# Four-wheel robot car chassis for teaching

**Who needs it and why**
- Schools and hobby clubs teach programming with small robot cars.
- They want a rolling chassis with drives and battery supply ready. The class adds controller, motor driver and sensors.

**What it must do**
- Turn on the spot within a 300 mm circle.
- Reach 0.55 m/s on a flat floor and climb a 10° ramp, carrying 300 g of boards.
- Sweep an ultrasonic module through 180° in 0.5 s.
- Let the user change cells from above, without tools.

**Limits**
- At most 215 × 205 × 130 mm, and 600 g with cells.
- 15 mm clear of the floor when driving.
- Dry indoor use.

**What it must fit**
- Arduino Uno R3: M3 holes at (13.97, 2.54), (15.24, 50.8), (66.04, 7.62) and (66.04, 35.56) mm from its corner.
- L298N driver module: 43 × 43 × 27 mm high, M3 holes on a 37 mm square.
- HC-SR04 ultrasonic module: 9 g, board 45 × 20 mm, two 16 mm barrels 26 mm apart, holes 41 × 17 mm apart.
- Two 18650 cells in series, 7.4 V, 65 to 70 mm long, flat or button top.
- A 5.5 × 2.1 mm power plug, centre positive.

**Abuse**
- The supply must bear a start and all wheels blocked.
- A short at the plug must not burn the lead.
- The car must bear 30 N pressed down on the middle of the battery pack.

**Business**
- 3,000 a year. This is a cheap product, and cost decides between otherwise equal solutions.
- The maker is a small sheet-plastics workshop. New moulds must be few and small, and assembly is by hand with screwdriver, spanner and soldering iron.

# The design

## What the car has to push

At the mass limit, car, boards and sensor weigh (0.6 + 0.3 + 0.009) × 9.81 = 8.9 N, or 2.2 N a wheel. I take rolling drag as 5% of weight and tyre grip as 0.8.

- **Ramp:** 8.9 × sin 10° + 0.45 = 2.0 N.
- **Speed:** 0.55 m/s on a 65 mm wheel is 162 rpm.
- **Pressed pack:** 15 N on each side, besides the car's own weight.

## Turning on the spot, and how many motors

| Choice | Option | Result |
|---|---|---|
| Steering | Steered front axle | At 30° lock and 110 mm wheelbase the radius is 190 mm; it cannot turn on the spot |
| | **Sides driven at different speeds** | Spins within about 255 mm, with no linkage |
| Drives | Two motors | The ramp needs 0.032 N·m each, above the 0.02 rated |
| | **Four motors** | 0.016 N·m each |
| Structure | Flat plate with motor brackets | Four brackets and their screws to add |
| | Moulded body | A large mould for 3,000 a year |
| | **Sheet bent to an upside-down U** | The flanges are the motor mounts |
| Battery | Under the frame | The car must be turned over to change cells |
| | On the frame, in line | Battery, driver, controller and sensor sweep take 41 + 43 + 53 + 55 = 192 mm; under 8 mm is left per gap |
| | **On an upper deck** | Cells reached from above |

The drive is a TT gear motor: 48:1, 200 rpm free and 0.078 N·m stalled at 6 V. On the flat each motor gives 0.0036 N·m, so the wheels turn at about 191 rpm, or 0.65 m/s.

In a steady spin the tyre forces have no moment about the car's centre, so each acts along the 96.3 mm radius to its wheel. Its drive component is 0.8 × 2.23 × 55/96.3 = 1.02 N, or 0.033 N·m. That is well below stall but above the rated torque, so it suits bursts only.

## Packing the frame

The motors point toward mid-length. Their straps end 1.6 mm from the centre, which leaves 3.2 mm between front and rear motor. This sets the 110 mm wheelbase.

The frame is 190 × 125 × 30 mm in 2 mm sheet. From the rear it carries the driver, the controller and the pan servo. The sensor bracket sweeps a radius of 27.4 mm about x = 70 and clears the controller's front edge by 9.6 mm.

The deck stands 40 mm above the frame on pairs of stock 20 mm standoffs. A single one would not clear the 27 mm driver.

With the pack pressed, each rear wheel carries about 18 N. The frame's weakest section is at y = 32.5, where slots and lead window leave 39.5 mm of the rear half: (18 × 46.5 − 15 × 20.5)/(39.5 × 2²/6) = 20 MPa. The deck, on posts 106 mm apart and with 61 mm of width left at its middle, also sees (31 × 106/4)/(61 × 2²/6) = 20 MPa. Acrylic breaks near 65 MPa, but slot corners raise these averages. The plastic wheel shaft sees 18 × 17.9/10.4 = 31 MPa where its flats begin, just outside the gearbox; acetal yields near 65 MPa.

## Sweeping the sensor

A 9 g servo turns the bracket directly. Bracket, horn and module have about 4 × 10⁻⁶ kg·m². Reaching 500°/s in 0.05 s takes 0.0007 N·m, against 0.06 rated. The servo's ears sit under the sheet, which keeps the sensor 4.5 mm lower than ears on top.

## A battery box that bears the current

Four stalled motors and a stalled servo draw 5.2 × 6/7.4 + 0.7 × 5/7.4 = 4.7 A from the pack. Stock two-cell boxes bear 2 A, so I make the box and spend the two small moulds there.

- **Current path:** a 6 A switch, a 5 A plug and brass contacts. A resettable fuse holds 3 A and trips by 5.1 A. A spin draws about 2.1 A.
- **Cell length:** there is 72 mm from contact pip to spring foot. Cells of 65 to 70 mm leave the 13 mm springs 7 to 2 mm long, so at 1 N/mm they press with 6 to 11 N. The springs are solid at 1.8 mm, so a 70 mm cell leaves 0.2 mm; the tray needs more room for moulding tolerance.
- **Lid:** it slides onto a peg at one end and into a slot at the other, then clicks. The detent does not have to hold it down.

## Pieces, materials and processes

| Piece | Material | Process | What that asks of the shape |
|---|---|---|---|
| Frame | Acrylic, 2 mm | Laser, two hot bends | Every hole cut flat; inner radius 2 mm |
| Deck | Acrylic, 2 mm | Laser | Flat |
| Sensor bracket | Acrylic, 2 mm | Laser, one hot bend | One straight bend line |
| Battery tray, lid | ABS | Injection moulding | Draft; two slides in the tray, one in the lid |
| Terminals, link plate | Brass C260, nickel plated | Stamping | One strip thickness, 0.5 mm |
| Motors, wheels, servo, standoffs, springs, switch, fuse, leads | As sold | Bought | Standard seats |

Acrylic suits the workshop's trade, and it insulates under bare boards, which aluminium would not.

## Leads

Each motor has a suppression capacitor and a red and a black lead about 190 mm long, ending in a keyed plug. A cable tie on the can takes the pull. All four are wired alike, so both wheels of a side turn the same way. Windows in the frame let the leads up to the driver. A cable tie inside the battery box stops the power lead from being pulled out. The servo's lead is wound flat and held up under the frame by a twist tie through two slots, at least 32 mm off the floor; left to hang, its hank would come within 2 mm. The user opens the tie by hand.

## Order of assembly and service

1. Screw the posts to the frame. The front pair's screw heads lie above the rear gearboxes, so they go in before the motors.
2. Bolt in the wired motors, heads outward, with locking nuts against vibration. Then fit the servo from below and tie up its lead.
3. Solder contacts, fuse, switch and lead on the bench. Bolt the tray to the deck and drop the set in; no iron enters the tray.
4. Screw the deck to the posts, put in the cells and slide the lid shut.
5. Fit the sensor bracket, and press the wheels on last. They cover the motor bolts, whose heads clear the rims by 1.1 mm.

To change a motor, unplug its lead, pull its wheel and undo two bolts.

## Check against the brief

| Target | Verdict |
|---|---|
| Turn within 300 mm | Met by geometry, about 255 mm; grip, and how long the motors bear 0.033 N·m, to be tested |
| 0.55 m/s on the flat | Met by calculation with 6 V at the motors, 0.65 m/s; to be tested with the driver's voltage drop and low cells |
| 10° ramp | Met by calculation, 0.016 of 0.02 N·m |
| 180° sweep in 0.5 s | Range met; 0.36 s at full speed, starting and stopping to be tested |
| Cells from above, no tools | Met: the lid slides off by hand |
| 215 × 205 × 130 mm | Met: 192.4 with the bracket swept, 184.6, 113.5 |
| 600 g with cells | Met by estimate: motors 136, wheels 138, cells 92, frame 75, deck and posts 33, box 32, servo and bracket 15; 521 g |
| 15 mm floor clearance | Met, 18 mm under the motor ties |
| Boards, module, cells, plug | Met, except 70 mm cells until the tray has more room; a plug on the module's pins, in the 8 mm below its board, to be tested |
| Start and blocked wheels | Missed with the wheels blocked: the switch bears 4.7 A, but the fuse holds only 3 A and may open if they stay blocked (below). The plug's 5 A leaves 6%, before driver losses and low cells: work out that draw and limit it by the driver's PWM; a start is to be tested |
| Short at the plug | Fuse fitted; to be tested |
| 30 N on the pack | Not shown: on average 20 MPa in the deck and the frame, 31 MPa in the wheel shafts; the peaks at corners and flats must be worked out; to be tested |
| Few, small moulds | Met, two |
| Dry indoor use | Met, nothing needs sealing |
| Hand tools | Cutters needed too, for ties and switch pins; to be agreed with the workshop |
| Cheap | Not costed; to be priced at 3,000 a year before release |

**What must change before release**

The model does not have these changes yet: it still lacks the motors' own protection, more room for 70 mm cells, and the changes named under the weak spots.
- Blocked wheels draw less than the fuse's trip current. It protects the lead, not stalled motors. Each motor needs protection of its own, shown by test to cut it off in a stall before it overheats and before the main fuse opens. A motor takes 0.64 A in a spin and 1.3 A in a stall. Resettable fuses commonly trip at about twice the current they hold, which leaves hardly any margin, so the type has to be found by trial.

**Weak spots still open**
- The contact springs may warm by some 37 K at 4.7 A, an estimate. Cells commonly allow 60 °C, so the motors' protection must act first.
- Only 2.15 mm of acrylic lies below the lower motor bolts' holes. A hard knock can crack it. The flanges must go 2 mm deeper.
- The swept bracket's corner stands 2.4 mm ahead of the frame and can hit a wall first. The servo must move 3 mm back, and the front window's front edge with it; its rear edge stays, close to a hole for the controller.
- The pack reaches 23 mm behind the rear axle. Pressed hard on that edge, the car tips back. Ask the buyer whether it may; if not, the pack must move forward.

design.py (build123d, millimetres) builds the pieces and their assembly, and ends with product, the parts list, where each made piece names the folder of its shop programs. Its other words: bodies: what moves as one, the first standing still; joins: how the copies of a body hold; joints: a tree, each at 0 in the pose drawn; couples: gears, screws, belts and cables; rolls: how it runs on the floor; cables: drawn only; order: each copy with the way it comes from, and how far; show: about six seconds of the product at work; along: threaded on before the wire is fixed; in_place: wound, tied or threaded where it sits; carries: the load of its use; yearly: how many are made in a year; spec: the ratings, loads, sizes and flows of such a product; drives: what moves each axis; tools: tool points with their payload. Part 1 of 3:

FILE: design.py
from functools import cache
from math import acos, cos, degrees, hypot, pi, radians, sin, sqrt, tan

from build123d import *


# ---- Axes
AXLE_X, AXLE_Z = 55, 32.5
WHEEL_Y = 79  # middle of the tread
PAN_X, PAN_ANGLE, PAN_HALF_RANGE = 70, -37, 90
# name: (end, side, angle of the output shaft, angle of the tread)
CORNERS = {"front right": (1, -1, -10, 1), "rear right": (-1, -1, 19, 6), "front left": (1, 1, -29, 5), "rear left": (-1, 1, -14, 10)}

# ---- Acrylic sheet
SHEET, BEND_R = 2, 2
M3_HOLE, M2_HOLE = 3.2, 2.2
SLOT_W, CORNER_R = 3, 1.5
NOTCH_MOUTH, NOTCH_FLOOR, NOTCH_DEPTH = 55, 43, 4  # in the front edge of frame and deck

# ---- Frame
FRAME_L, FRAME_W, FRAME_H, FRAME_TOP = 190, 125, 30, 50
FLANGE_CHAMFER = (13, 9)
FLANGE_RELIEF = (38, 24, 2)  # mouth, floor, depth
SHAFT_CLEARANCE, PIP_CLEARANCE = 8, 4.5
POST_XS, POST_Y, STANDOFF_L, STANDOFF_AF, STANDOFF_STUD = (-87.5, -32.5), 53, 20, 5.5, 6
BOARD_HOLE_PAIRS = [(-68.5, 18), (-46, 10), (-11, 25), (20.5, 7.5)]
BOARD_HOLES = [(-61.5, 12.5), (-23, -11.5), (-6, 5.5), (8, 5.5), (-6, -40), (8, -40)]
UNO_PATTERN = [(13.97, 2.54), (15.24, 50.8), (66.04, 7.62), (66.04, 35.56)]  # standard Arduino Uno R3: along and across the board, from its corner
UNO_X, UNO_Y = 33, -26.5  # that corner; the board lies across the car
DRIVER_X, DRIVER_PITCH = -57.5, 37  # standard L298N motor driver module
DRIVER_SLOTS = [(DRIVER_X + s * DRIVER_PITCH / 2, DRIVER_PITCH / 2, 4, 90) for s in (-1, 1)]  # x, y, length, angle; one on each side
FRAME_SLOTS = [(-77.5, 32.5, 19.5, 0), (-33, 32.5, 19.5, 0), (64.5, 21, 14, 0), (64.5, 40.5, 14, 0), (86, 30, 21.5, 90), (86, 9, 5.5, 90)]
LEAD_WINDOW = (-55, 28, 16.5, 12)  # x, y, length, width; one on each side
FRONT_WINDOW = (40, 12, 23)  # x, length, width

# ---- Deck
DECK_L, DECK_W = 77, 123
DECK_X = (DECK_L - FRAME_L) / 2  # its rear edge lies over the frame's
DECK_REAR_CHAMFER, DECK_FRONT_CHAMFER = (11, 8), (12, 12)
DECK_WINDOW = (-32, 12, 20)
DECK_SLOTS = [(-87.5, 22, 19.5, 90)]
DECK_Z = FRAME_TOP + 2 * STANDOFF_L

# ---- Sensor bracket, for an HC-SR04 ultrasonic module
BRACKET_W, BRACKET_H, BRACKET_FRONT, BRACKET_BACK = 52, 40.5, 8.5, 7
BRACKET_TOP_CHAMFER, BRACKET_FOOT_CHAMFER, BRACKET_WAIST = (4.5, 6), 5, 3
BRACKET_NOTCH = (25, 21, 2)
EYE_D, EYE_PITCH, EYE_Z = 17, 26, 20
MODULE_HOLES, SMALL_HOLE = (41, 17), 2
BRACKET_SLOTS = [(12, 10.5, 4), (28.5, 11, 2.5), (35, 11, 3)]  # height, width, opening
BRACKET_HOLES = (10.5, 33.5, 4.5, 3.7)  # y, height, width, opening
FOOT_HOLE_Y = 22
HORN_SCREW_Y = 12

# ---- Wheel, bought with its tyre on
RIM_R, RIM_HALF, RIM_BORE_R, RIM_BED_R, RIM_LIP = 26, 13, 22.4, 23.7, 1.5
RING_R, RING_TOP, SPOKE_BACK, CUP_BACK = 20.8, 8.8, 6.8, 5.8
SPOKES, SPOKE_TIP_W, SPOKE_ROOT_W = 5, 6, 11.5
SPOKE_FACE, SPOKE_TIP_FACE = 12, 10
DISH = [(RING_R, SPOKE_BACK), (10, 8.6), (8, CUP_BACK), (0, CUP_BACK)]  # back of the spokes and the cup
DIMPLE_R, DIMPLE_D = 15, 1.4
CUP_R, CUP_FLOOR_R, CUP_FLOOR = 8.8, 7, 7.3
CAP_R, CAP_TOP = 4.5, 9.3
STUD_CIRCLE_R, STUD_D, STUD_WEB = 5.8, 1, 0.5
RIM_LINE_R, RIM_LINE = 24.9, 0.25  # the fine groove in the rim's face
BOSS_D, BOSS_END, BOSS_CORE_D = 8.2, -15.7, 3
BORE_GRIP, FLAT_PLAY, RIB_R, RIB_BITE, RIB_X = 0.02, 0.1, 0.3, 0.1, 1.1  # the bore's arcs centre the wheel, crush ribs on its flats hold it
TYRE_R, TYRE_HALF = 32.5, 13.3
TYRE_WALL, BEAD_W, BEAD_HEEL, BEAD_STRETCH = 2.6, 3.4, 1, 0.6
TREAD_PITCHES, TREAD_DEPTH, BLOCK_L, CHEVRON = 24, 0.7, 5.8, 2.8
INNER_ROW, SHOULDER_ROW, TREAD_START = (0.8, 5.5), (7, 12.1), 7

# ---- TT gear motor 1:48, bought whole: z = 0 between the halves, the wheel at +z, the motor at -x
CASE_FRONT, CASE_REAR, CASE_W, CASE_HALF, CASE_WALL, CASE_R = 11.2, -26.2, 22.5, 9.4, 1.2, 5
CASE_DRAFT = 0.7
NECK_END, NECK_HALF = -37, 8.6
BOLT_X, BOLT_PITCH = -20.5, 17.5  # standard TT mounting holes
CASE_SCREW = (-22.9, 5.3)
CASE_SCREW_SEAT, CASE_SCREW_L = 7.5, 12
CASE_CORE_HOLE, CASE_PEG = (-24, 9), (8.3, 8.3)
PEG_D, PEG_H = 1.5, 2
TAB_END, TAB_W, TAB_HALF, TAB_HOLE_X, TAB_HOLE_D = 17, 5.4, 1.5, 14.3, 3
LUG_X, LUG_W, LUG_H = -31, 2.6, 1.4
PIP_X, PIP_D, PIP_H = -11, 4, 2  # standard TT locating peg
SHAFT_D, SHAFT_FLATS, SHAFT_L, SHAFT_PLAY = 5.4, 3.7, 9, 0.2  # standard TT shaft
PIN_D, PIN_L, AXLE_L, RUNNING_PLAY, PRESS, BORE_LEAD = 2, 18, 26, 0.2, 0.08, 0.2
CASE_LEAD = 0.4  # at the holes that the outer half finds as it closes
CROWN_PLAY, CROWN_FLOAT = 0.08, 0.05  # on its pin and over its seat; the halves hold the motor with no play
PIN_SEAT_D, PIN_FOOT = PIN_D + 0.1, CASE_HALF - CASE_WALL - 0.1  # the gear pin lies captive between the halves
SHAFT_BORE_D = PIN_D - 0.03  # pressed on the axle and on the motor's shaft
MODULE, BACKLASH, PRESSURE_ANGLE = 0.5, 0.06, 20
PINION_TEETH, CROWN_TEETH, SMALL_TEETH, LARGE_TEETH, LAST_TEETH, OUTPUT_TEETH = 9, 27, 15, 30, 9, 36
PINION_SHIFT = 0.45
# Profile shift, addendum and dedendum, in modules. The teeth are tall, and stay in mesh when the load takes up the play of their bearings.
SMALL_FORM, LARGE_FORM, LAST_FORM, OUTPUT_FORM = (0.15, 1.15, 1.45), (-0.05, 1.15, 1.45), (PINION_SHIFT, 0.9, 1.45), (-0.35, 1.2, 1.45)
PIN_X = -MODULE * (SMALL_TEETH + LARGE_TEETH) / 2
RATIO = CROWN_TEETH / PINION_TEETH * (LARGE_TEETH / SMALL_TEETH) ** 2 * OUTPUT_TEETH / LAST_TEETH
CROWN_INNER_R, CROWN_OUTER_R, CROWN_TIP = 6.55, 7.6, -2
CROWN_TOOTH = ((0.98, 0.3), (1.55, 0.2))  # root and tip thickness at the inner and the outer end
CROWN_LEVELS = (-4.25, -3.05, 1.1, 3.35)  # underside, top of the wheel, of the pinion, of the hub
FIRST_LEVELS = (-1.4, 0.6, 5.3)
SECOND_LEVELS = (3.45, 4.95, 8.05)
OUTPUT_LEVELS = (5.5, 7.8, 8.05)
STUB_LEVELS = (-8.05, -7, -1.55)
COLLAR_D, SPACER_D, PINION_L = 7.5, 4.4, 4
STRAP_T, STRAP_W, STRAP_R, STRAP_HOLE = 0.6, 10, 2.5, 3

# ---- Size 130 motor
MOTOR_X, MOTOR_D, MOTOR_FLATS, CAN_L, CAN_WALL, END_CAP_L = -25.8, 20, 15, 20, 0.5, 5
NOSE_D, NOSE_L, TAIL_D, TAIL_L, MOTOR_SHAFT_L = 6, 1.6, 10, 2, 9.5
ARMATURE_D, MAGNET_L, MOTOR_RPM = 12.6, 12, 9600
TAG_Y, TAG_L = 5.8, 3
TAG_X = MOTOR_X - CAN_L - END_CAP_L / 2
STRAP_END = MOTOR_X - CAN_L - END_CAP_L - TAIL_L
STRAP_TIP = LUG_X + LUG_W / 2 + 3

# ---- 9 g servo: z = 0 under its ears
SERVO_L, SERVO_W, SERVO_NOSE, SERVO_WALL = 22.8, 12.2, 6.1, 0.9
SERVO_EARS, SERVO_EAR_T, SERVO_HOLES = 32.3, 2.5, 27.8
SERVO_BOTTOM, SERVO_SEAM, SERVO_SHOULDER, SERVO_TOP = -15.9, -11.5, 6.8, 10.8
SERVO_COLLAR_D, SERVO_COVER_D = 11.6, 5.6
SPLINE_D, SPLINE_TOP, HORN_TOP, HORN_REACH, HORN_T = 4.8, 13.8, 15, 16, 1.5
SERVO_PIN_X, SERVO_MOTOR_X, SERVO_BOARD_Z, SERVO_LEAD_Z = -5.5, -11, -13.6, -12.4
SERVO_STAGES = [(9, 47), (10, 38), (8, 32), (7, 23)]  # teeth of pinion and wheel
SERVO_LEVELS = [0.4, 1.8, 3.2, 4.8, 8.8]  # undersides of the four wheels, top of the last
SERVO_MID = SERVO_NOSE - SERVO_L / 2
SERVO_Z = FRAME_TOP - SHEET - SERVO_EAR_T
SERVO_BOLTS = [PAN_X + SERVO_MID + s * SERVO_HOLES / 2 for s in (-1, 1)]
SERVO_SCREWS = [(SERVO_MID + i * (SERVO_L / 2 - 1.3), j * (SERVO_W / 2 - 1.3)) for i in (-1, 1) for j in (-1, 1)]

# ---- Battery box for two 18650 cells: the switch at -y
BOX_X, BOX_L, BOX_W, BOX_H, BOX_SEAM, BOX_R = -57.5, 90, 41, 21.5, 12.5, 3
BOX_WALL, BOX_SWITCH_WALL, BOX_SPRING_WALL, BOX_DRAFT, RIB_DRAFT = 1.2, 2.2, 2.6, 0.7, 0.5
RECESS_X, RECESS_DEPTH, RECESS_FLOOR = (-16, 12), 1.2, 8.2
SWITCH_WINDOW_W, LEAD_NOTCH_X, LEAD_NOTCH_W = 7.2, -13, 3.6
CATCH_W, CATCH_H, CATCH_R, CATCH_PEG, CATCH_Z = 7, 3.9, 1, (2.6, 1.4), 11.2
SLEEVE_W, SLEEVE_L = 5, 2.4  # behind the catch, it lengthens the eye
TONGUE_W, TONGUE_T, TONGUE_ROOT = 8, 1.2, 2
LID_PLAY, LID_LEAD = 0.15, 0.4  # round peg and tongue, and their chamfer
CLICK_H, CLICK_BITE, CLICK_CREST, CLICK_RAMPS, LUG_RISE = 0.5, 0.3, 0.2, (35, 25), 1.2  # the lid's detent, with its opening and closing ramp
ARROW_Y, ARROW_R, ARROW_GROOVES, ARROW_PITCH = 32, 3.5, 4, 1.3
CELL_D, CELL_L, CELL_BUTTON, CELL_X = 18.6, 68, 1.6, 9.5  # protected 18650
CELL_ROOM = 72  # from a pip to the foot of a spring: for standard 18650 cells of 65 to 70, with flat or button tops
BULKHEAD_T, BULKHEAD_TOP, STRUT_T = 1.8, 16.5, 1.6
SILL_H, SILL_T, SILL_GAP, FIT_PLAY = 3, 1, 0.4, 0.2
SIGN_L, SIGN_W, SIGN_Y, MARK_DEPTH = 6, 1.2, 27, 0.2  # plus and minus in the floor
BARB_H, BARB_TOP = 0.3, 2.2  # on the contacts' edges
BOX_BOLT_YS, WELL_D, WELL_H = (-18, 18), 6, 2.6
CONTACT_T, CONTACT_H, CONTACT_R, TERMINAL_W, CONTACT_PIP_D, CONTACT_PIP_H = 0.5, 16.3, 2, 15, 3, 1.2
TERMINAL_TAG_X, TERMINAL_TAG_H, TERMINAL_TAG_W, TERMINAL_TAG_L, TERMINAL_HOLE = 1.5, 17.6, 3.4, 8, 1
SPRING_D, SPRING_TIP_D, SPRING_WIRE, SPRING_FREE = 14, 6, 0.9, 13  # conical, its coils nest
SWITCH_X, SWITCH_Z, SWITCH_BODY, SWITCH_LEVER, SWITCH_TRAVEL, SWITCH_PINS = 8.2, 10.3, (12.7, 6.35, 6.6), 3, 3, 4.7
SWITCH_PIN_L = 1.8  # as cropped after soldering
FUSE_BODY, FUSE_PITCH, FUSE_LEGS, FUSE_WIRE, FUSE_AIR = (7.1, 3, 11), 5.1, (4.4, 2.4), 0.8, 3
BOX_Z = DECK_Z + SHEET
BOX_ROOF = BOX_H - BOX_WALL
CELL_Z = BOX_WALL + CELL_D / 2
FAR_WALL_Y = BOX_L / 2 - BOX_SPRING_WALL
BULKHEAD_Y = FAR_WALL_Y - 2 * CONTACT_T - CONTACT_PIP_H - CELL_ROOM  # its face toward the cells
LID_END = FAR_WALL_Y + 0.05
PEG_ROOT = -BOX_L / 2 + SLEEVE_L + 0.1
SWITCH_Y = PEG_ROOT + FIT_PLAY  # its front face
LINK_W = 2 * CELL_X + TERMINAL_W
TERMINAL_EYE = TERMINAL_TAG_W / 2 - TERMINAL_TAG_L
SPRING_L = CELL_ROOM - CELL_L
LUG_TIP = BOX_W / 2 - BOX_WALL - CLICK_H + CLICK_BITE
LUG_LEAN = (BOX_SEAM - BOX_WALL) * tan(radians(RIB_DRAFT))
LUG_YS = (BULKHEAD_Y - BULKHEAD_T + LUG_LEAN, BULKHEAD_Y - LUG_LEAN)  # the bulkhead's faces at the seam
OPENING_SLOPE, CLOSING_SLOPE = (tan(radians(ramp)) for ramp in CLICK_RAMPS)
LUG_RAMP = (LUG_YS[1] - LUG_YS[0] - CLICK_CREST) / (1 / OPENING_SLOPE + 1 / CLOSING_SLOPE)  # height of both ramps

# ---- Leads and plugs
PLUG_TIP, PLUG_ANGLE = (-11.8, -18.7), 51
PLUG_BARREL_D, PLUG_PIN_D, PLUG_CORE_D, PLUG_NOSE = 5.5, 2.1, 4.7, 1.2  # standard DC plug
PLUG_BARREL_L, PLUG_BODY_D, PLUG_BODY_L, PLUG_TAIL_L = 9, 9, 16, 10
POWER_WIRE, THIN_WIRE = 1.3, 1.1
TIE_W, TIE_T, TIE_HEAD = 2.5, 1, (3.6, 5, 4.7)  # standard 2.5 cable tie
MOTOR_TIE_X, LEAD_BUNDLE_D = -42, 2.4
LEAD_HEIGHT = (MOTOR_D + LEAD_BUNDLE_D) / 2
MOTOR_HANK_AT, MOTOR_PLUG = (-45, 0, -29), (-45, 6, -37)  # inboard of the motor, in the gearbox's coordinates

UP = (Align.CENTER, Align.CENTER, Align.MIN)
DOWN = (Align.CENTER, Align.CENTER, Align.MAX)


def polar(r, angle):
    return r * cos(radians(angle)), r * sin(radians(angle))


def both_sides(points):
    return [(x, s * y) for x, y in points for s in (-1, 1)]


def rounded_outline(points, radius):
    with BuildSketch() as outline:
        Polygon(*points, align=None)
        fillet(outline.vertices(), radius)
    return outline.sketch


def slot_pairs(slots, width):
    with BuildSketch() as cuts:
        for x, y, length, angle in slots:
            with Locations((x, y), (x, -y)):
                RectangleRounded(length, width, 1, rotation=angle)
    return cuts.sketch


def gear_outline(module, teeth, shift, addendum=0.9, dedendum=1.25):
    """Involute teeth, the first on +x."""
    pitch_r, alpha = module * teeth / 2, radians(PRESSURE_ANGLE)
    base_r, root_r, tip_r = pitch_r * cos(alpha), pitch_r + module * (shift - dedendum), pitch_r + module * (shift + addendum)
    thickness = module * (pi / 2 + 2 * shift * tan(alpha)) - BACKLASH * module / MODULE

    def half_angle(r):
        pressure = acos(min(base_r / r, 1))
        return degrees(thickness / (2 * pitch_r) + tan(alpha) - alpha - tan(pressure) + pressure)

    flank, step, edges = (root_r, (root_r + tip_r) / 2, tip_r), 360 / teeth, []
    for k in range(teeth):
        rising, falling = ([polar(r, k * step + s * half_angle(r)) for r in flank] for s in (-1, 1))
        edges += [Edge.make_three_point_arc(*rising), Edge.make_line(rising[-1], falling[-1]), Edge.make_three_point_arc(*falling[::-1]),
                  Edge.make_line(falling[0], polar(root_r, (k + 1) * step - half_angle(root_r)))]
    return Face(Wire(edges))


def meshing(angle, teeth, other_teeth, toward):
    """The angle of a gear that lies in the direction toward from one that stands at angle."""
    return toward + 180 + (180 - teeth * (angle - toward)) / other_teeth


def flatted(diameter, flats):
    with BuildSketch() as section:
        Circle(diameter / 2)
        Rectangle(diameter + 1, flats, mode=Mode.INTERSECT)
    return section.sketch


# ---------------------------------------------------------------- acrylic pieces

def make_frame():
    """The origin lies in the middle of the top plate's underside."""
    half, low = FRAME_L / 2, SHEET - FRAME_H
    axle = AXLE_Z - FRAME_TOP + SHEET
    with BuildPart() as frame:
        with BuildSketch(Plane.YZ):
            with Locations((0, low)):
                RectangleRounded(FRAME_W, 2 * FRAME_H, BEND_R + SHEET)
                RectangleRounded(FRAME_W - 2 * SHEET, 2 * (FRAME_H - SHEET), BEND_R, mode=Mode.SUBTRACT)
        extrude(amount=half, both=True)
        with BuildSketch(Plane.XZ) as side:
            mouth, floor, depth = FLANGE_RELIEF
            front = [(floor / 2, low + depth), (mouth / 2, low), (half - FLANGE_CHAMFER[0], low), (half, low + FLANGE_CHAMFER[1]), (half, 2 * SHEET)]
            Polygon(*front, *[(-x, z) for x, z in front[::-1]], align=None)
            fillet(side.vertices().filter_by(lambda v: v.Y < 0), 2 * CORNER_R)
            for end in (-1, 1):  # seat of a TT gear motor
                with Locations((end * AXLE_X, axle)):
                    Circle(SHAFT_CLEARANCE / 2, mode=Mode.SUBTRACT)
                    with Locations((end * PIP_X, 0), (end * LUG_X, 0)):
                        Circle(PIP_CLEARANCE / 2, mode=Mode.SUBTRACT)
                    with Locations(*both_sides([(end * BOLT_X, BOLT_PITCH / 2)])):
                        Circle(M3_HOLE / 2, mode=Mode.SUBTRACT)
        extrude(amount=FRAME_W, both=True, mode=Mode.INTERSECT)
        with BuildSketch():
            with Locations(*both_sides(BOARD_HOLE_PAIRS + [(x, POST_Y) for x in POST_XS]), *BOARD_HOLES):
                Circle(M3_HOLE / 2)
            with Locations(*[(UNO_X - across, UNO_Y + along) for along, across in UNO_PATTERN]):
                Circle(M3_HOLE / 2)
            add(slot_pairs(DRIVER_SLOTS, M3_HOLE))
            add(slot_pairs(FRAME_SLOTS, SLOT_W))
            with Locations(*both_sides([LEAD_WINDOW[:2]])):
                RectangleRounded(*LEAD_WINDOW[2:], CORNER_R)
            with Locations((FRONT_WINDOW[0], 0)):
                RectangleRounded(*FRONT_WINDOW[1:], CORNER_R)
            with Locations((PAN_X + SERVO_MID, 0)):  # seat of a 9 g servo
                RectangleRounded(SERVO_L + 0.5, SERVO_W + 0.5, 0.5)
            with Locations(*[(x, 0) for x in SERVO_BOLTS]):
                Circle(M2_HOLE / 2)
            Polygon((half - NOTCH_DEPTH, -NOTCH_FLOOR / 2), (half, -NOTCH_MOUTH / 2), (half, NOTCH_MOUTH / 2), (half - NOTCH_DEPTH, NOTCH_FLOOR / 2), align=None)
        extrude(amount=SHEET, mode=Mode.SUBTRACT)
    return frame.part


def make_deck():
    """x and y are the car's; the underside lies on z = 0."""
    rear, front, side = DECK_X - DECK_L / 2, DECK_X + DECK_L / 2, DECK_W / 2
    left = [(front - NOTCH_DEPTH, NOTCH_FLOOR / 2), (front, NOTCH_MOUTH / 2), (front, side - DECK_FRONT_CHAMFER[1]), (front - DECK_FRONT_CHAMFER[0], side),
            (rear + DECK_REAR_CHAMFER[0], side), (rear, side - DECK_REAR_CHAMFER[1])]
    with BuildPart() as deck:
        with BuildSketch():
            add(rounded_outline(left + [(x, -y) for x, y in left[::-1]], CORNER_R))
            with Locations(*both_sides([(x, POST_Y) for x in POST_XS] + BOARD_HOLE_PAIRS[:2]), *[(BOX_X, y) for y in BOX_BOLT_YS]):
                Circle(M3_HOLE / 2, mode=Mode.SUBTRACT)
            with Locations((DECK_WINDOW[0], 0)):
                RectangleRounded(*DECK_WINDOW[1:], CORNER_R, mode=Mode.SUBTRACT)
            add(slot_pairs(DRIVER_SLOTS, M3_HOLE), mode=Mode.SUBTRACT)  # for a motor driver in place of the box
            add(slot_pairs(DECK_SLOTS, SLOT_W), mode=Mode.SUBTRACT)
            with Locations(*both_sides([(LEAD_WINDOW[0], LEAD_WINDOW[1] + 4)])):
                RectangleRounded(*LEAD_WINDOW[2:], CORNER_R, mode=Mode.SUBTRACT)
        extrude(amount=SHEET)
    return deck.part


def make_sensor_bracket():
    """The origin lies on the pan axis, under the foot; the face looks along +x."""
    side, bend = BRACKET_W / 2, BEND_R + SHEET
    waist, knee = side - BRACKET_WAIST, BRACKET_FRONT - bend
    with BuildPart() as bracket:
        with BuildSketch():
            left = [(knee, waist), (knee - BRACKET_WAIST, side), (BRACKET_FOOT_CHAMFER - BRACKET_BACK, side), (-BRACKET_BACK, side - BRACKET_FOOT_CHAMFER)]
            Polygon(*left, *[(x, -y) for x, y in left[::-1]], align=None)
            Circle(M2_HOLE / 2, mode=Mode.SUBTRACT)  # the horn's screw clamps the foot too
            with Locations(*both_sides([(0, HORN_SCREW_Y), (0, FOOT_HOLE_Y)])):
                Circle(SMALL_HOLE / 2, mode=Mode.SUBTRACT)
        extrude(amount=SHEET)
        with BuildSketch(Plane.XZ):
            with Locations((knee, bend)):
                Circle(bend)
                Circle(BEND_R, mode=Mode.SUBTRACT)
                Rectangle(bend, bend, align=(Align.MIN, Align.MAX), mode=Mode.INTERSECT)
        extrude(amount=waist, both=True)
        with BuildSketch(Plane.YZ.offset(BRACKET_FRONT)) as face:
            mouth, floor, depth = BRACKET_NOTCH
            left = [(waist, bend), (side, bend + BRACKET_WAIST), (side, BRACKET_H - BRACKET_TOP_CHAMFER[1]), (side - BRACKET_TOP_CHAMFER[0], BRACKET_H),
                    (mouth / 2, BRACKET_H), (floor / 2, BRACKET_H - depth)]
            Polygon(*left, *[(-y, z) for y, z in left[::-1]], align=None)
            fillet(face.vertices().filter_by(lambda v: v.Y > bend + 1), 1)
            with Locations((0, EYE_Z)):
                with GridLocations(EYE_PITCH, 0, 2, 1):
                    Circle(EYE_D / 2, mode=Mode.SUBTRACT)
                with GridLocations(*MODULE_HOLES, 2, 2):
                    Circle(SMALL_HOLE / 2, mode=Mode.SUBTRACT)
            for z, width, opening in BRACKET_SLOTS:
                with Locations((0, z)):
                    RectangleRounded(width, opening, 0.8, mode=Mode.SUBTRACT)
            y, z, width, opening = BRACKET_HOLES
            with Locations((-y, z), (y, z)):
                SlotOverall(width, opening, mode=Mode.SUBTRACT)
        extrude(amount=-SHEET)
    return bracket.part


# ---------------------------------------------------------------- wheel

SHAFT_STOP = FRAME_W / 2 - SHEET + SHAFT_L - WHEEL_Y  # where the shaft ends in the hub


def make_wheel_hub():
    """The origin lies in the middle of the rim; the outer face is at +z."""
    lip = RIM_HALF - RIM_LIP
    with BuildPart() as spider:
        with BuildSketch(Plane.XY.offset(CUP_BACK)) as star:
            tip, valley = RIM_BORE_R + 0.6, 180 / SPOKES
            points = []
            for k in range(SPOKES):
                turn = 360 * k / SPOKES
                points += [Vector(tip, s * SPOKE_TIP_W / 2).rotate(Axis.Z, turn) for s in (-1, 1)]
                points.append(Vector(*polar(SPOKE_ROOT_W / 2 / sin(radians(valley)), turn + valley)))
            Polygon(*[(p.X, p.Y) for p in points], align=None)
            fillet(star.vertices().filter_by(lambda v: Vector(v.X, v.Y).length < RING_R), 3.5)
        extrude(amount=RIM_HALF - CUP_BACK, taper=2)
        with BuildSketch(Plane.XZ):  # domed face, with the cup and its cap in the middle
            with BuildLine():
                Polyline((tip + 1, SPOKE_TIP_FACE - 0.5), (tip + 1, SPOKE_BACK), *DISH, (0, CAP_TOP), (CAP_R - 0.4, CAP_TOP), (CAP_R - 0.1, CAP_TOP - 0.3),
                         (CAP_R, CUP_FLOOR), (CUP_FLOOR_R, CUP_FLOOR), (CUP_R, SPOKE_FACE))
                ThreePointArc((CUP_R, SPOKE_FACE), (DIMPLE_R, SPOKE_FACE - 0.4), (tip + 1, SPOKE_TIP_FACE - 0.5))
            make_face()
        revolve(axis=Axis.Z, mode=Mode.INTERSECT)
        with Locations((0, 0, SPOKE_FACE - 0.3)):
            with PolarLocations(DIMPLE_R, SPOKES):
                Cone(DIMPLE_D / 4, DIMPLE_D / 2 + 0.1, 1, mode=Mode.SUBTRACT)
        with Locations((0, 0, CUP_FLOOR)):
            with PolarLocations(STUD_CIRCLE_R, 4, 15):
                Cone(STUD_D / 2 + 0.05, STUD_D / 2 - 0.05, 1.4, align=UP)
                Box(STUD_CIRCLE_R - CAP_R + 0.3, STUD_WEB, 1, align=(Align.MAX, Align.CENTER, Align.MIN))
    with BuildPart() as hub:
        with BuildSketch(Plane.XZ) as rim:
            Polygon((RIM_BORE_R, -RIM_HALF), (RIM_R, -RIM_HALF), (RIM_R, -lip - 0.2), (RIM_BED_R, -lip), (RIM_BED_R, lip), (RIM_R, lip + 0.2), (RIM_R, RIM_HALF),
                    (RIM_BORE_R, RIM_HALF), (RIM_BORE_R - 0.2, RING_TOP + 0.3), (RING_R + 0.1, RING_TOP), (RING_R, SPOKE_BACK), (RIM_BORE_R - 0.35, SPOKE_BACK), align=None)
            fillet(rim.vertices().filter_by(lambda v: abs(v.Y) > RIM_HALF - 0.01 and v.X < RIM_BED_R), 1.2)
            fillet(rim.vertices().filter_by(lambda v: abs(v.Y) > RIM_HALF - 0.01 and v.X > RIM_R - 0.01), 0.5)
            with Locations((RIM_LINE_R, RIM_HALF)):
                Circle(RIM_LINE, mode=Mode.SUBTRACT)
            Polygon((0, BOSS_END), (BOSS_D / 2, BOSS_END), (BOSS_D / 2 + 0.3, CUP_BACK - 1), (BOSS_D / 2 + 1.3, CUP_BACK), (0, CUP_BACK), align=None)
        revolve(axis=Axis.Z)
        add(spider.part)
        with BuildSketch(Plane.XY.offset(BOSS_END)):  # seat for a TT shaft, 5.4 with flats of 3.7
            add(flatted(SHAFT_D - BORE_GRIP, SHAFT_FLATS + FLAT_PLAY))
        extrude(amount=SHAFT_STOP - BOSS_END, mode=Mode.SUBTRACT)
        chamfer(hub.faces().sort_by(Axis.Z)[0].inner_wires()[0].edges(), 0.4)
        ribs = both_sides([(x, SHAFT_FLATS / 2 + RIB_R - RIB_BITE) for x in (-RIB_X, 0, RIB_X)])
        with Locations(*[(x, y, BOSS_END + 1.2) for x, y in ribs]):
            Cylinder(RIB_R, SHAFT_STOP - BOSS_END - 1.2, align=UP)
            Cone(RIB_R / 3, RIB_R, 0.7, align=DOWN)
        with Locations((0, 0, SHAFT_STOP)):
            Cone(BOSS_CORE_D / 2 + 0.2, BOSS_CORE_D / 2, CUP_FLOOR - SHAFT_STOP, align=UP, mode=Mode.SUBTRACT)
    return hub.part


def on_crown(radius, z):
    """The crown and the tread are arcs about the wheel's centre."""
    return sqrt(radius ** 2 - z ** 2), z


def make_tyre():
    lip, base_r = RIM_HALF - RIM_LIP, TYRE_R - TREAD_DEPTH
    heel_r, toe_r = RIM_BED_R - PRESS / 2, RIM_BED_R - BEAD_STRETCH
    bead = [(RIM_R, lip + 0.2), (heel_r, lip), (heel_r, lip - BEAD_HEEL), (toe_r, lip - BEAD_HEEL - 0.3), (toe_r, lip - BEAD_W)]  # stretched over the rim
    (a, b), (c, d), half = INNER_ROW, SHOULDER_ROW, BLOCK_L / 2
    with BuildPart() as blocks:  # one pitch of the tread
        with BuildSketch(Plane.XZ):
            with BuildLine():
                edge = [on_crown(TYRE_R, d - 1), on_crown(base_r + 0.2, d), on_crown(base_r - 0.5, d - 0.1), on_crown(base_r - 0.5, b)]
                other = [(r, -z) for r, z in edge[::-1]]
                ThreePointArc(other[-1], (TYRE_R, 0), edge[0])
                Polyline(*edge, *other)
            make_face()
        revolve(axis=Axis.Z)
        with BuildSketch(Plane.YZ.offset(-RIM_R)):
            for s in (-1, 1):
                for corners in ([(CHEVRON - half, a), (CHEVRON + half, a), (half, b), (-half, b)], [(-half, c), (half, c), (half, TYRE_HALF), (-half, TYRE_HALF)]):
                    Polygon(*[(y, s * z) for y, z in corners[::s]], align=None)
        extrude(amount=RIM_R - TYRE_R - 1, mode=Mode.INTERSECT)
    with BuildPart() as tyre:
        with BuildSketch(Plane.XZ):
            with BuildLine():
                shoulder, inside = on_crown(base_r, d + 0.4), on_crown(base_r - TYRE_WALL, lip - BEAD_W + 0.6)
                for r, z in (shoulder, inside):
                    ThreePointArc((r, -z), (hypot(r, z), 0), (r, z))
                for s in (-1, 1):
                    wall = [(r, s * z) for r, z in (shoulder, (RIM_R + 1.6, TYRE_HALF), (RIM_R, RIM_HALF - 0.3), *bead, inside)]
                    ThreePointArc(*wall[:3])
                    Polyline(*wall[2:])
            make_face()
        revolve(axis=Axis.Z)
        with PolarLocations(0, TREAD_PITCHES, TREAD_START):
            add(blocks.part)
    return tyre.part


# ---------------------------------------------------------------- gear motor

def case_plan(inset, rear):
    """Outline of the gearbox on the parting."""
    with BuildSketch() as plan:
        with Locations((rear, 0)):
            Rectangle(CASE_FRONT - inset - rear, CASE_W - 2 * inset, align=(Align.MIN, Align.CENTER))
        fillet(plan.vertices().group_by(Axis.X)[-1], CASE_R - inset)
    return plan.sketch


def motor_cradle(start, end):
    with BuildPart() as cradle:
        with BuildSketch(Plane.YZ.offset(start)):
            add(flatted(MOTOR_D, MOTOR_FLATS))
        extrude(amount=end - start)
    return cradle.part


def lead_in(diameter):
    """The chamfer at the mouth of a hole that runs from z = 0 to +z."""
    with BuildPart() as mouth:
        Cone(diameter / 2 + CASE_LEAD, diameter / 2, CASE_LEAD, align=UP)
    return mouth.part


@cache
def gearbox_shell():
    """What both halves share: the parting lies on z = 0, the broad face at +z."""
    roof = CASE_HALF - CASE_WALL
    with BuildPart() as neck:
        with BuildSketch(Plane.YZ.offset(NECK_END)):
            add(flatted(CASE_W - 0.1, 2 * NECK_HALF))
        extrude(amount=CASE_REAR - NECK_END + 0.5)
        with BuildSketch():
            with Locations((NECK_END, 0)):
                Rectangle(CASE_W, 2 * CASE_W, align=(Align.MIN, Align.CENTER))
        extrude(amount=CASE_HALF, taper=CASE_DRAFT, mode=Mode.INTERSECT)
    with BuildPart() as room:
        with BuildSketch() as plan:
            add(case_plan(CASE_WALL, MOTOR_X + CASE_WALL))
            block = [(BOLT_X + 3.1, CASE_W), (BOLT_X + 3.1, 7.2), (BOLT_X - 0.8, 3.3), (CASE_REAR, 3.3), (CASE_REAR, CASE_W)]  # round the bolt and the screw
            Polygon(*block[::-1], align=None, mode=Mode.SUBTRACT)
            Polygon(*[(x, -y) for x, y in block], align=None, mode=Mode.SUBTRACT)
            fillet(plan.vertices().filter_by(lambda v: BOLT_X - 2 < v.X < PIN_X), 0.6)
        extrude(amount=roof, taper=CASE_DRAFT)
        with Locations(*both_sides([CASE_PEG])):
            Cone(1.7, 1.8, roof, align=UP, mode=Mode.SUBTRACT)
        with Locations((BOLT_X + 0.3, 0, CASE_SCREW_SEAT - 1)):  # the roof steps down between the screws' seats
            Box(CASE_W, CASE_W, roof, align=(Align.MAX, Align.CENTER, Align.MIN), mode=Mode.SUBTRACT)
    with BuildPart() as pocket:
        add(motor_cradle(NECK_END - 1, MOTOR_X + 0.1))
        with BuildSketch():
            with Locations((MOTOR_X + 0.1, 0)):
                Rectangle(CASE_W, 2 * CASE_W, align=(Align.MAX, Align.CENTER))
        extrude(amount=CASE_HALF, taper=CASE_DRAFT, mode=Mode.INTERSECT)
    with BuildPart() as shell:
        extrude(case_plan(0, CASE_REAR), CASE_HALF, taper=CASE_DRAFT)
        chamfer(shell.faces().sort_by(Axis.Z)[-1].edges(), 0.3)
        add(neck.part)
        add(room.part, mode=Mode.SUBTRACT)
        add(pocket.part, mode=Mode.SUBTRACT)
        with Locations(Location((MOTOR_X, 0, 0), (0, 90, 0))):
            Cylinder(NOSE_D / 2, 2 * NOSE_L, mode=Mode.SUBTRACT)
        with BuildSketch():  # end tab
            with Locations((CASE_FRONT - 0.5, 0)):
                Rectangle(TAB_END - CASE_FRONT + 0.5, TAB_W, align=(Align.MIN, Align.CENTER))
            with Locations((TAB_HOLE_X, 0)):
                Circle(TAB_HOLE_D / 2, mode=Mode.SUBTRACT)
        extrude(amount=TAB_HALF)
        with BuildSketch(Plane.XZ):  # lug for the strap, with its ramp toward the motor
            with Locations((LUG_X, NECK_HALF)):
                Polygon((-LUG_W / 2, 0), (LUG_W / 2, 0), (LUG_W / 2, LUG_H), (LUG_W / 2 - 0.9, LUG_H), align=None)
        extrude(amount=LUG_W / 2, both=True)
        Cylinder((SHAFT_D + SHAFT_PLAY) / 2, CASE_HALF, align=UP, mode=Mode.SUBTRACT)
        add(lead_in(SHAFT_D + SHAFT_PLAY).moved(Pos(0, 0, roof)), mode=Mode.SUBTRACT)
        with Locations(*both_sides([(BOLT_X, BOLT_PITCH / 2)])):
            Cone(M3_HOLE / 2 + 0.1, M3_HOLE / 2, CASE_HALF, align=UP, mode=Mode.SUBTRACT)
        with Locations(*both_sides([CASE_CORE_HOLE])):
            Cone(1, 0.9, roof - 1, align=UP, mode=Mode.SUBTRACT)
    return shell.part


def make_gearbox_outer_half():
    with BuildPart() as half:
        add(gearbox_shell())
        with Locations((PIP_X, 0, CASE_HALF)):
            Cone(PIP_D / 2, PIP_D / 2 - 0.1, PIP_H, align=UP)
        with Locations((PIN_X, 0, 0)):
            Cylinder(PIN_SEAT_D / 2, PIN_L - PIN_FOOT + 0.35, align=UP, mode=Mode.SUBTRACT)
        add(lead_in(PIN_SEAT_D).moved(Pos(PIN_X, 0, CASE_HALF - CASE_WALL)), mode=Mode.SUBTRACT)
        peg_mouth = lead_in(PEG_D + 0.1)
        with Locations(*both_sides([CASE_PEG])):
            Cylinder(PEG_D / 2 + 0.05, PEG_H + 0.5, align=UP, mode=Mode.SUBTRACT)
            add(peg_mouth, mode=Mode.SUBTRACT)
        with Locations(*both_sides([CASE_SCREW])):
            Cone(M2_HOLE / 2 + 0.08, M2_HOLE / 2, CASE_SCREW_SEAT, align=UP, mode=Mode.SUBTRACT)
            with Locations((0, 0, CASE_SCREW_SEAT)):
                Cylinder(2, CASE_HALF, align=UP, mode=Mode.SUBTRACT)
    return half.part


def make_gearbox_inner_half():
    seat = CROWN_FLOAT - CROWN_LEVELS[0]
    with BuildPart() as half:
        add(gearbox_shell())
        with Locations((PIN_X, 0, seat)):
            Cone(SPACER_D / 2, SPACER_D / 2 + 0.15, CASE_HALF - CASE_WALL - seat, align=UP)
            Cylinder(PIN_SEAT_D / 2, PIN_FOOT - seat, align=UP, mode=Mode.SUBTRACT)
            Cone(PIN_SEAT_D / 2 + BORE_LEAD, PIN_SEAT_D / 2, 0.3, align=UP, mode=Mode.SUBTRACT)
        with Locations(*both_sides([CASE_PEG])):
            Cylinder(PEG_D / 2, PEG_H, align=DOWN)
        chamfer(half.edges().group_by(Axis.Z)[0], 0.3)
        with Locations(*both_sides([CASE_SCREW])):
            Cylinder(1, CASE_SCREW_L - CASE_SCREW_SEAT + 1.5, align=UP, mode=Mode.SUBTRACT)
    return half.part


def bored(part, diameter, low, high):
    """A bore along z, with a lead-in at both ends."""
    with BuildPart() as piece:
        add(part)
        with BuildSketch(Plane.XZ):
            r, lead = diameter / 2, BORE_LEAD
            Polygon((0, low), (r + lead, low), (r, low + lead), (r, high - lead), (r + lead, high), (0, high), align=None)
        revolve(axis=Axis.Z, mode=Mode.SUBTRACT)
    return piece.part


def compound_gear(wheel, pinion, levels, bore):
    with BuildPart() as gear:
        with BuildSketch(Plane.XY.offset(levels[0])):
            add(gear_outline(*wheel))
        extrude(amount=levels[1] - levels[0])
        with BuildSketch(Plane.XY.offset(levels[1])):
            add(gear_outline(*pinion))
        extrude(amount=levels[2] - levels[1])
    return bored(gear.part, bore, levels[0], levels[2])


def make_motor_pinion():
    with BuildPart() as pinion:
        extrude(gear_outline(MODULE, PINION_TEETH, PINION_SHIFT), PINION_L)
    return bored(pinion.part, SHAFT_BORE_D, 0, PINION_L)


def make_crown_gear():
    low, face, pinion_top, top = CROWN_LEVELS
    with BuildPart() as tooth:
        for r, (root, tip) in zip((CROWN_INNER_R, CROWN_OUTER_R), CROWN_TOOTH):
            with BuildSketch(Plane.YZ.offset(r)):
                Polygon((-root / 2, face), (root / 2, face), (tip / 2, CROWN_TIP), (-tip / 2, CROWN_TIP), align=None)
        loft(ruled=True)
    with BuildPart() as gear:
        with Locations((0, 0, low)):
            Cylinder(CROWN_OUTER_R + 0.1, face - low, align=UP)
        with PolarLocations(0, CROWN_TEETH):
            add(tooth.part)
        with BuildSketch(Plane.XY.offset(face)):
            add(gear_outline(MODULE, SMALL_TEETH, *SMALL_FORM))
        extrude(amount=pinion_top - face)
        with Locations((0, 0, pinion_top)):
            Cylinder(SPACER_D / 2, top - pinion_top, align=UP)
    return bored(gear.part, PIN_D + CROWN_PLAY, low, top)


def make_first_compound_gear():
    return compound_gear((MODULE, LARGE_TEETH, *LARGE_FORM), (MODULE, SMALL_TEETH, *SMALL_FORM), FIRST_LEVELS, PIN_D + RUNNING_PLAY)


def make_second_compound_gear():
    return compound_gear((MODULE, LARGE_TEETH, *LARGE_FORM), (MODULE, LAST_TEETH, *LAST_FORM), SECOND_LEVELS, PIN_D + RUNNING_PLAY)


def shaft_end(start):
    """From start to the end of a TT shaft: round in the housing, flatted outside it."""
    end, shoulder = CASE_HALF + SHAFT_L, CASE_HALF + 0.6
    with BuildPart() as shaft:
        with BuildSketch(Plane.XY.offset(shoulder)):
            add(flatted(SHAFT_D, SHAFT_FLATS))
        extrude(amount=end - shoulder)
        chamfer(shaft.faces().sort_by(Axis.Z)[-1].edges(), 0.3)
        with Locations((0, 0, start)):
            Cylinder(SHAFT_D / 2, shoulder - start, align=UP)
    return shaft.part


def axle_seat(start, relief):
    """The bore of a shaft end: a relief, the press seat for the axle, and a vent out through the tip."""
    seat_r, relief_r, vent_r, end = SHAFT_BORE_D / 2, PIN_D / 2 + BORE_LEAD, 0.7, CASE_HALF + SHAFT_L
    with BuildPart() as seat:
        with BuildSketch(Plane.XZ):
            Polygon((0, start), (relief_r + 0.06, start), (relief_r, start + relief), (seat_r, start + relief + BORE_LEAD), (seat_r, AXLE_L / 2),
                    (vent_r + 0.06, AXLE_L / 2), (vent_r, end), (0, end), align=None)
        revolve(axis=Axis.Z)
    return seat.part


def make_output_gear():
    low, face, collar = OUTPUT_LEVELS
    with BuildPart() as gear:
        with BuildSketch(Plane.XY.offset(low)):
            add(gear_outline(MODULE, OUTPUT_TEETH, *OUTPUT_FORM))
        extrude(amount=face - low)
        with Locations((0, 0, face)):
            Cylinder(COLLAR_D / 2, collar - face, align=UP)
        add(shaft_end(collar))
        add(axle_seat(low, BORE_LEAD), mode=Mode.SUBTRACT)
    return gear.part


def make_stub_shaft():
    """The inner end of the output shaft, drawn pointing to +z."""
    collar, back, low = (-z for z in STUB_LEVELS)
    with BuildPart() as stub:
        with Locations((0, 0, low)):
            Cone(SPACER_D / 2 - 0.1, SPACER_D / 2, back - low, align=UP)
        with Locations((0, 0, back)):
            Cylinder(COLLAR_D / 2, collar - back, align=UP)
        add(shaft_end(collar))
        add(axle_seat(low, back - low), mode=Mode.SUBTRACT)
    return stub.part


def make_motor_strap():
    with BuildPart() as strap:
        with BuildSketch(Plane.XZ):
            with Locations((STRAP_TIP, 0)):
                reach = STRAP_TIP - STRAP_END
                RectangleRounded(2 * (reach + STRAP_T), 2 * (NECK_HALF + STRAP_T), STRAP_R + STRAP_T)
                RectangleRounded(2 * reach, 2 * NECK_HALF, STRAP_R, mode=Mode.SUBTRACT)
                Rectangle(2 * reach, CASE_W, align=(Align.MAX, Align.CENTER), mode=Mode.INTERSECT)
        extrude(amount=STRAP_W / 2, both=True)
        with Locations((LUG_X + LUG_W / 2 - STRAP_HOLE / 2, 0, 0)):
            Box(STRAP_HOLE, STRAP_HOLE, CASE_W, mode=Mode.SUBTRACT)
        with Locations(Location((STRAP_END, 0, 0), (0, 90, 0))):
            Cylinder(STRAP_HOLE / 2, 4 * STRAP_T, mode=Mode.SUBTRACT)
    return strap.part


def make_steel_pin(diameter, length):
    with BuildPart() as pin:
        Cylinder(diameter / 2, length, align=UP)
        chamfer(pin.edges().filter_by(GeomType.CIRCLE), diameter / 10)
    return pin.part


# The size 130 motor: its front lies on z = 0, the shaft points to +z, the flats face x.

def motor_section(inset):
    return flatted(MOTOR_D - 2 * inset, MOTOR_FLATS - 2 * inset).rotate(Axis.Z, 90)


def make_motor_can():
    with BuildPart() as can:
        extrude(motor_section(0), -CAN_L)
        fillet(can.faces().sort_by(Axis.Z)[-1].edges(), 0.8)
        with BuildSketch(Plane.XY.offset(-CAN_WALL - 0.3)):
            add(motor_section(CAN_WALL))
        extrude(amount=-CAN_L, mode=Mode.SUBTRACT)
        Cylinder(NOSE_D / 2, NOSE_L, align=UP)
        Cylinder(PIN_D / 2 + 0.02, 4 * NOSE_L, mode=Mode.SUBTRACT)
    return can.part


def make_motor_magnet():
    with BuildPart() as magnet:
        with BuildSketch(Plane.XY.offset(-3)):
            add(motor_section(CAN_WALL))
            Circle(ARMATURE_D / 2 + 0.4, mode=Mode.SUBTRACT)
            with Locations((0, 3.5)):
                Rectangle(MOTOR_D, MOTOR_D, align=(Align.CENTER, Align.MIN), mode=Mode.INTERSECT)
        extrude(amount=-MAGNET_L)
    return magnet.part


def make_motor_end_cap():
    with BuildPart() as cap:
        with BuildSketch(Plane.XY.offset(-CAN_L)):
            add(motor_section(0))
        extrude(amount=-END_CAP_L)
        fillet(cap.faces().sort_by(Axis.Z)[0].edges(), 1)
        with BuildSketch(Plane.XY.offset(-CAN_L)):
            add(motor_section(1.2))
        extrude(amount=1.2 - END_CAP_L, mode=Mode.SUBTRACT)
        with Locations((0, 0, -CAN_L - END_CAP_L)):
            Cylinder(TAIL_D / 2, TAIL_L, align=DOWN)
            Cylinder(PIN_D / 2 + 0.02, 3 * TAIL_L, mode=Mode.SUBTRACT)
        for side in (-1, 1):
            with Locations((MOTOR_FLATS / 2 + TAG_L / 2 - 0.5, side * TAG_Y, TAG_X - MOTOR_X)):
                Box(TAG_L + 1, 0.4, 2)  # solder tab
            with Locations((3, side * 2.2, TAG_X - MOTOR_X + 0.5)):
                Box(8, 0.3, 1.6)  # brush
    return cap.part


def make_motor_rotor():
    with BuildPart() as rotor:
        with BuildSketch(Plane.XZ):
            r, tail = PIN_D / 2, STRAP_END - MOTOR_X - 0.5
            commutator = -CAN_L - END_CAP_L + 1.3
            Polygon((0, tail), (r, tail), (r, commutator), (2, commutator), (2, -16), (4.5, -16), (4.5, -2), (2, -2), (2, -0.9), (r, -0.9),
                    (r, MOTOR_SHAFT_L - 0.2), (r - 0.2, MOTOR_SHAFT_L), (0, MOTOR_SHAFT_L), align=None)
        revolve(axis=Axis.Z)
        with BuildSketch(Plane.XY.offset(-4.5)):  # three poles
            Circle(ARMATURE_D / 2)
            with PolarLocations(ARMATURE_D / 2, 3):
                Rectangle(4, 1.6, mode=Mode.SUBTRACT)
        extrude(amount=-9)
    return rotor.part


def make_capacitor():
    """A ceramic disc with its leads spread to the motor's tabs."""
    with BuildPart() as capacitor:
        Cylinder(2.2, 1.6)
        fillet(capacitor.edges().filter_by(GeomType.CIRCLE), 0.6)
        Cylinder(0.25, 2 * TAG_Y - 0.4, rotation=(90, 0, 0))
    return capacitor.part


# ---------------------------------------------------------------- servo

def servo_plan(inset):
    with BuildSketch() as plan:
        with Locations((SERVO_MID, 0)):
            RectangleRounded(SERVO_L - 2 * inset, SERVO_W - 2 * inset, 1.8 if inset else 0.8)
        if inset:
            with Locations(*SERVO_SCREWS):
                Circle(1.1, mode=Mode.SUBTRACT)
    return plan.sketch


def make_servo_top():
    with BuildPart() as top:
        extrude(servo_plan(0), SERVO_SHOULDER)
        with BuildSketch():
            with Locations((SERVO_MID, 0)):
                RectangleRounded(SERVO_EARS, SERVO_W, 1)
                with GridLocations(SERVO_HOLES, 0, 2, 1):
                    Circle(M2_HOLE / 2, mode=Mode.SUBTRACT)
        extrude(amount=SERVO_EAR_T)
        for wall, mode in ((0, Mode.ADD), (SERVO_WALL, Mode.SUBTRACT)):
            with BuildSketch(Plane.XY.offset(SERVO_EAR_T)):
                Circle(SERVO_COLLAR_D / 2 - wall)
                with Locations((SERVO_PIN_X, 0)):
                    Circle(SERVO_COVER_D / 2 - wall)
            extrude(amount=SERVO_TOP - SERVO_EAR_T - wall, mode=mode)
        extrude(servo_plan(SERVO_WALL), SERVO_SHOULDER - SERVO_WALL, mode=Mode.SUBTRACT)
        Cylinder(SPLINE_D / 2 + 0.05, 2 * SPLINE_TOP, mode=Mode.SUBTRACT)
        with Locations(*SERVO_SCREWS):
            Cylinder(0.5, 3, align=UP, mode=Mode.SUBTRACT)
    return top.part


def make_servo_middle():
    with BuildPart() as middle:
        extrude(servo_plan(0), SERVO_SEAM)
        with BuildSketch(Plane.XY.offset(-SERVO_WALL)):
            add(servo_plan(SERVO_WALL))
        extrude(amount=SERVO_SEAM, mode=Mode.SUBTRACT)
        with Locations((0, 0), (SERVO_MOTOR_X, 0)):
            Cylinder(0.65, 4, mode=Mode.SUBTRACT)
        with Locations((SERVO_PIN_X, 0), *SERVO_SCREWS):
            Cylinder(0.5, -2 * SERVO_SEAM, mode=Mode.SUBTRACT)
    return middle.part


def make_servo_bottom():
    with BuildPart() as bottom:
        with BuildSketch(Plane.XY.offset(SERVO_SEAM)):
            add(servo_plan(0))
        extrude(amount=SERVO_BOTTOM - SERVO_SEAM)
        with BuildSketch(Plane.XY.offset(SERVO_SEAM)):
            add(servo_plan(SERVO_WALL))
        extrude(amount=SERVO_BOTTOM - SERVO_SEAM + SERVO_WALL, mode=Mode.SUBTRACT)
        with Locations((SERVO_NOSE, 0, SERVO_LEAD_Z)):
            Box(3, 3 * THIN_WIRE + 0.8, 2 * (SERVO_SEAM - SERVO_LEAD_Z), mode=Mode.SUBTRACT)
        with Locations(*SERVO_SCREWS):
            Cylinder(0.5, -2 * SERVO_BOTTOM, mode=Mode.SUBTRACT)
    return bottom.part

def make_servo_case_screw():
    with BuildPart() as screw:
        Cylinder(0.5, 2.5 - SERVO_BOTTOM, align=UP)
        Cylinder(1, 0.5, align=DOWN)
    return screw.part


def make_servo_motor():
    with BuildPart() as motor:
        with BuildSketch(Plane.XY.offset(-SERVO_WALL)):
            add(flatted(10, 8).rotate(Axis.Z, 90))
        extrude(amount=SERVO_BOARD_Z + 0.6 + SERVO_WALL)
        Cylinder(0.52, 8, mode=Mode.SUBTRACT)
    return motor.part


def make_servo_potentiometer():
    with BuildPart() as pot:
        with Locations((0, 0, -SERVO_WALL)):
            Cylinder(4.6, 4.5, align=DOWN)
        Cylinder(0.62, 8, mode=Mode.SUBTRACT)
        with Locations(*[(-3.5, y, -SERVO_WALL - 4.5) for y in (-2, 0, 2)]):
            Box(0.3, 0.8, -SERVO_BOARD_Z - 0.6 - SERVO_WALL - 4.5, align=DOWN)
    return pot.part


def make_servo_board():
    with BuildPart() as board:
        with Locations((SERVO_MID, 0, SERVO_BOARD_Z)):
            Box(SERVO_L - 5, SERVO_W - 3, 0.6, align=UP)
            with Locations((2, 0, 0)):
                Box(5, 4, 1.2, align=DOWN)  # control chip
    return board.part


def servo_gear(stage, side):
    teeth = SERVO_STAGES[stage]
    return -2 * SERVO_PIN_X / sum(teeth), teeth[side], (PINION_SHIFT, -PINION_SHIFT)[side]


def make_servo_pinion():
    with BuildPart() as pinion:
        with BuildSketch(Plane.XY.offset(0.1)):
            add(gear_outline(*servo_gear(0, 0)))
        extrude(amount=SERVO_LEVELS[1] - 0.2)
        with Locations((0, 0, 0.1)):
            Cylinder(0.5, 4, align=DOWN)
    return pinion.part


def make_servo_compound_gear(stage):
    low, high = SERVO_LEVELS[stage], SERVO_LEVELS[stage + 2]
    with BuildPart() as gear:
        with BuildSketch(Plane.XY.offset(low)):
            add(gear_outline(*servo_gear(stage, 1)))
        extrude(amount=1.1)
        with BuildSketch(Plane.XY.offset(low + 1.1)):
            add(gear_outline(*servo_gear(stage + 1, 0)))
        extrude(amount=high - low - 1.2)
        Cylinder(0.63 if stage == 1 else 0.53, 2 * SERVO_TOP, mode=Mode.SUBTRACT)
    return gear.part


def make_servo_output():
    low, high = SERVO_LEVELS[-2:]
    with BuildPart() as output:
        with BuildSketch(Plane.XY.offset(low)):
            add(gear_outline(*servo_gear(3, 1)))
        extrude(amount=high - low)
        with Locations((0, 0, high)):
            Cylinder(SPLINE_D / 2 + 0.8, SERVO_TOP - SERVO_WALL - high - 0.1, align=UP)
            Cylinder(SPLINE_D / 2, SPLINE_TOP - high, align=UP)
        with Locations((0, 0, low)):
            Cylinder(0.6, low + 3.9, align=DOWN)  # the potentiometer's shaft
        with Locations((0, 0, SPLINE_TOP)):
            Hole(1, 4)
    return output.part


def make_servo_horn():
    with BuildPart() as horn:
        with BuildSketch(Plane.XY.offset(HORN_TOP)):
            Circle(3.5)
            Polygon((3.4, 0), (2, HORN_REACH - 2), (-2, HORN_REACH - 2), (-3.4, 0), (-2, 2 - HORN_REACH), (2, 2 - HORN_REACH), align=None)
            with Locations(*both_sides([(0, HORN_REACH - 2)])):
                Circle(2)
            with Locations(*both_sides([(0, HORN_SCREW_Y - 2.5 * k) for k in range(3)])):
                Circle(0.65, mode=Mode.SUBTRACT)
        extrude(amount=-HORN_T)
        with Locations((0, 0, HORN_TOP)):
            Cylinder(3.5, HORN_TOP - SERVO_TOP - 0.4, align=DOWN)
            Hole(M2_HOLE / 2)
        Cylinder(SPLINE_D / 2 - 0.02, SPLINE_TOP, align=UP, mode=Mode.SUBTRACT)  # 21-tooth spline
    return horn.part


# ---------------------------------------------------------------- battery box

def drafted_box(x, ys, start, height, radius, draft=BOX_DRAFT):
    """x to each side and over ys at z = start; it narrows toward start + height, where its long edges are rounded."""
    with BuildPart() as box:
        with BuildSketch(Plane.XY.offset(start)):
            with Locations((0, ys[0])):
                Rectangle(2 * x, ys[1] - ys[0], align=(Align.CENTER, Align.MIN))
        extrude(amount=abs(height), dir=(0, 0, height), taper=draft)
        if radius:
            fillet(box.edges().filter_by(Axis.Y).group_by(Axis.Z)[-1 if height > 0 else 0], radius)
    return box.part


def nose(width, thickness, length):
    """A peg or tongue from y = 0 to +y, with a lead-in at its tip."""
    with BuildPart() as peg:
        Box(width, length, thickness, align=(Align.CENTER, Align.MIN, Align.CENTER))
        chamfer(peg.faces().sort_by(Axis.Y)[-1].edges(), LID_LEAD)
    return peg.part
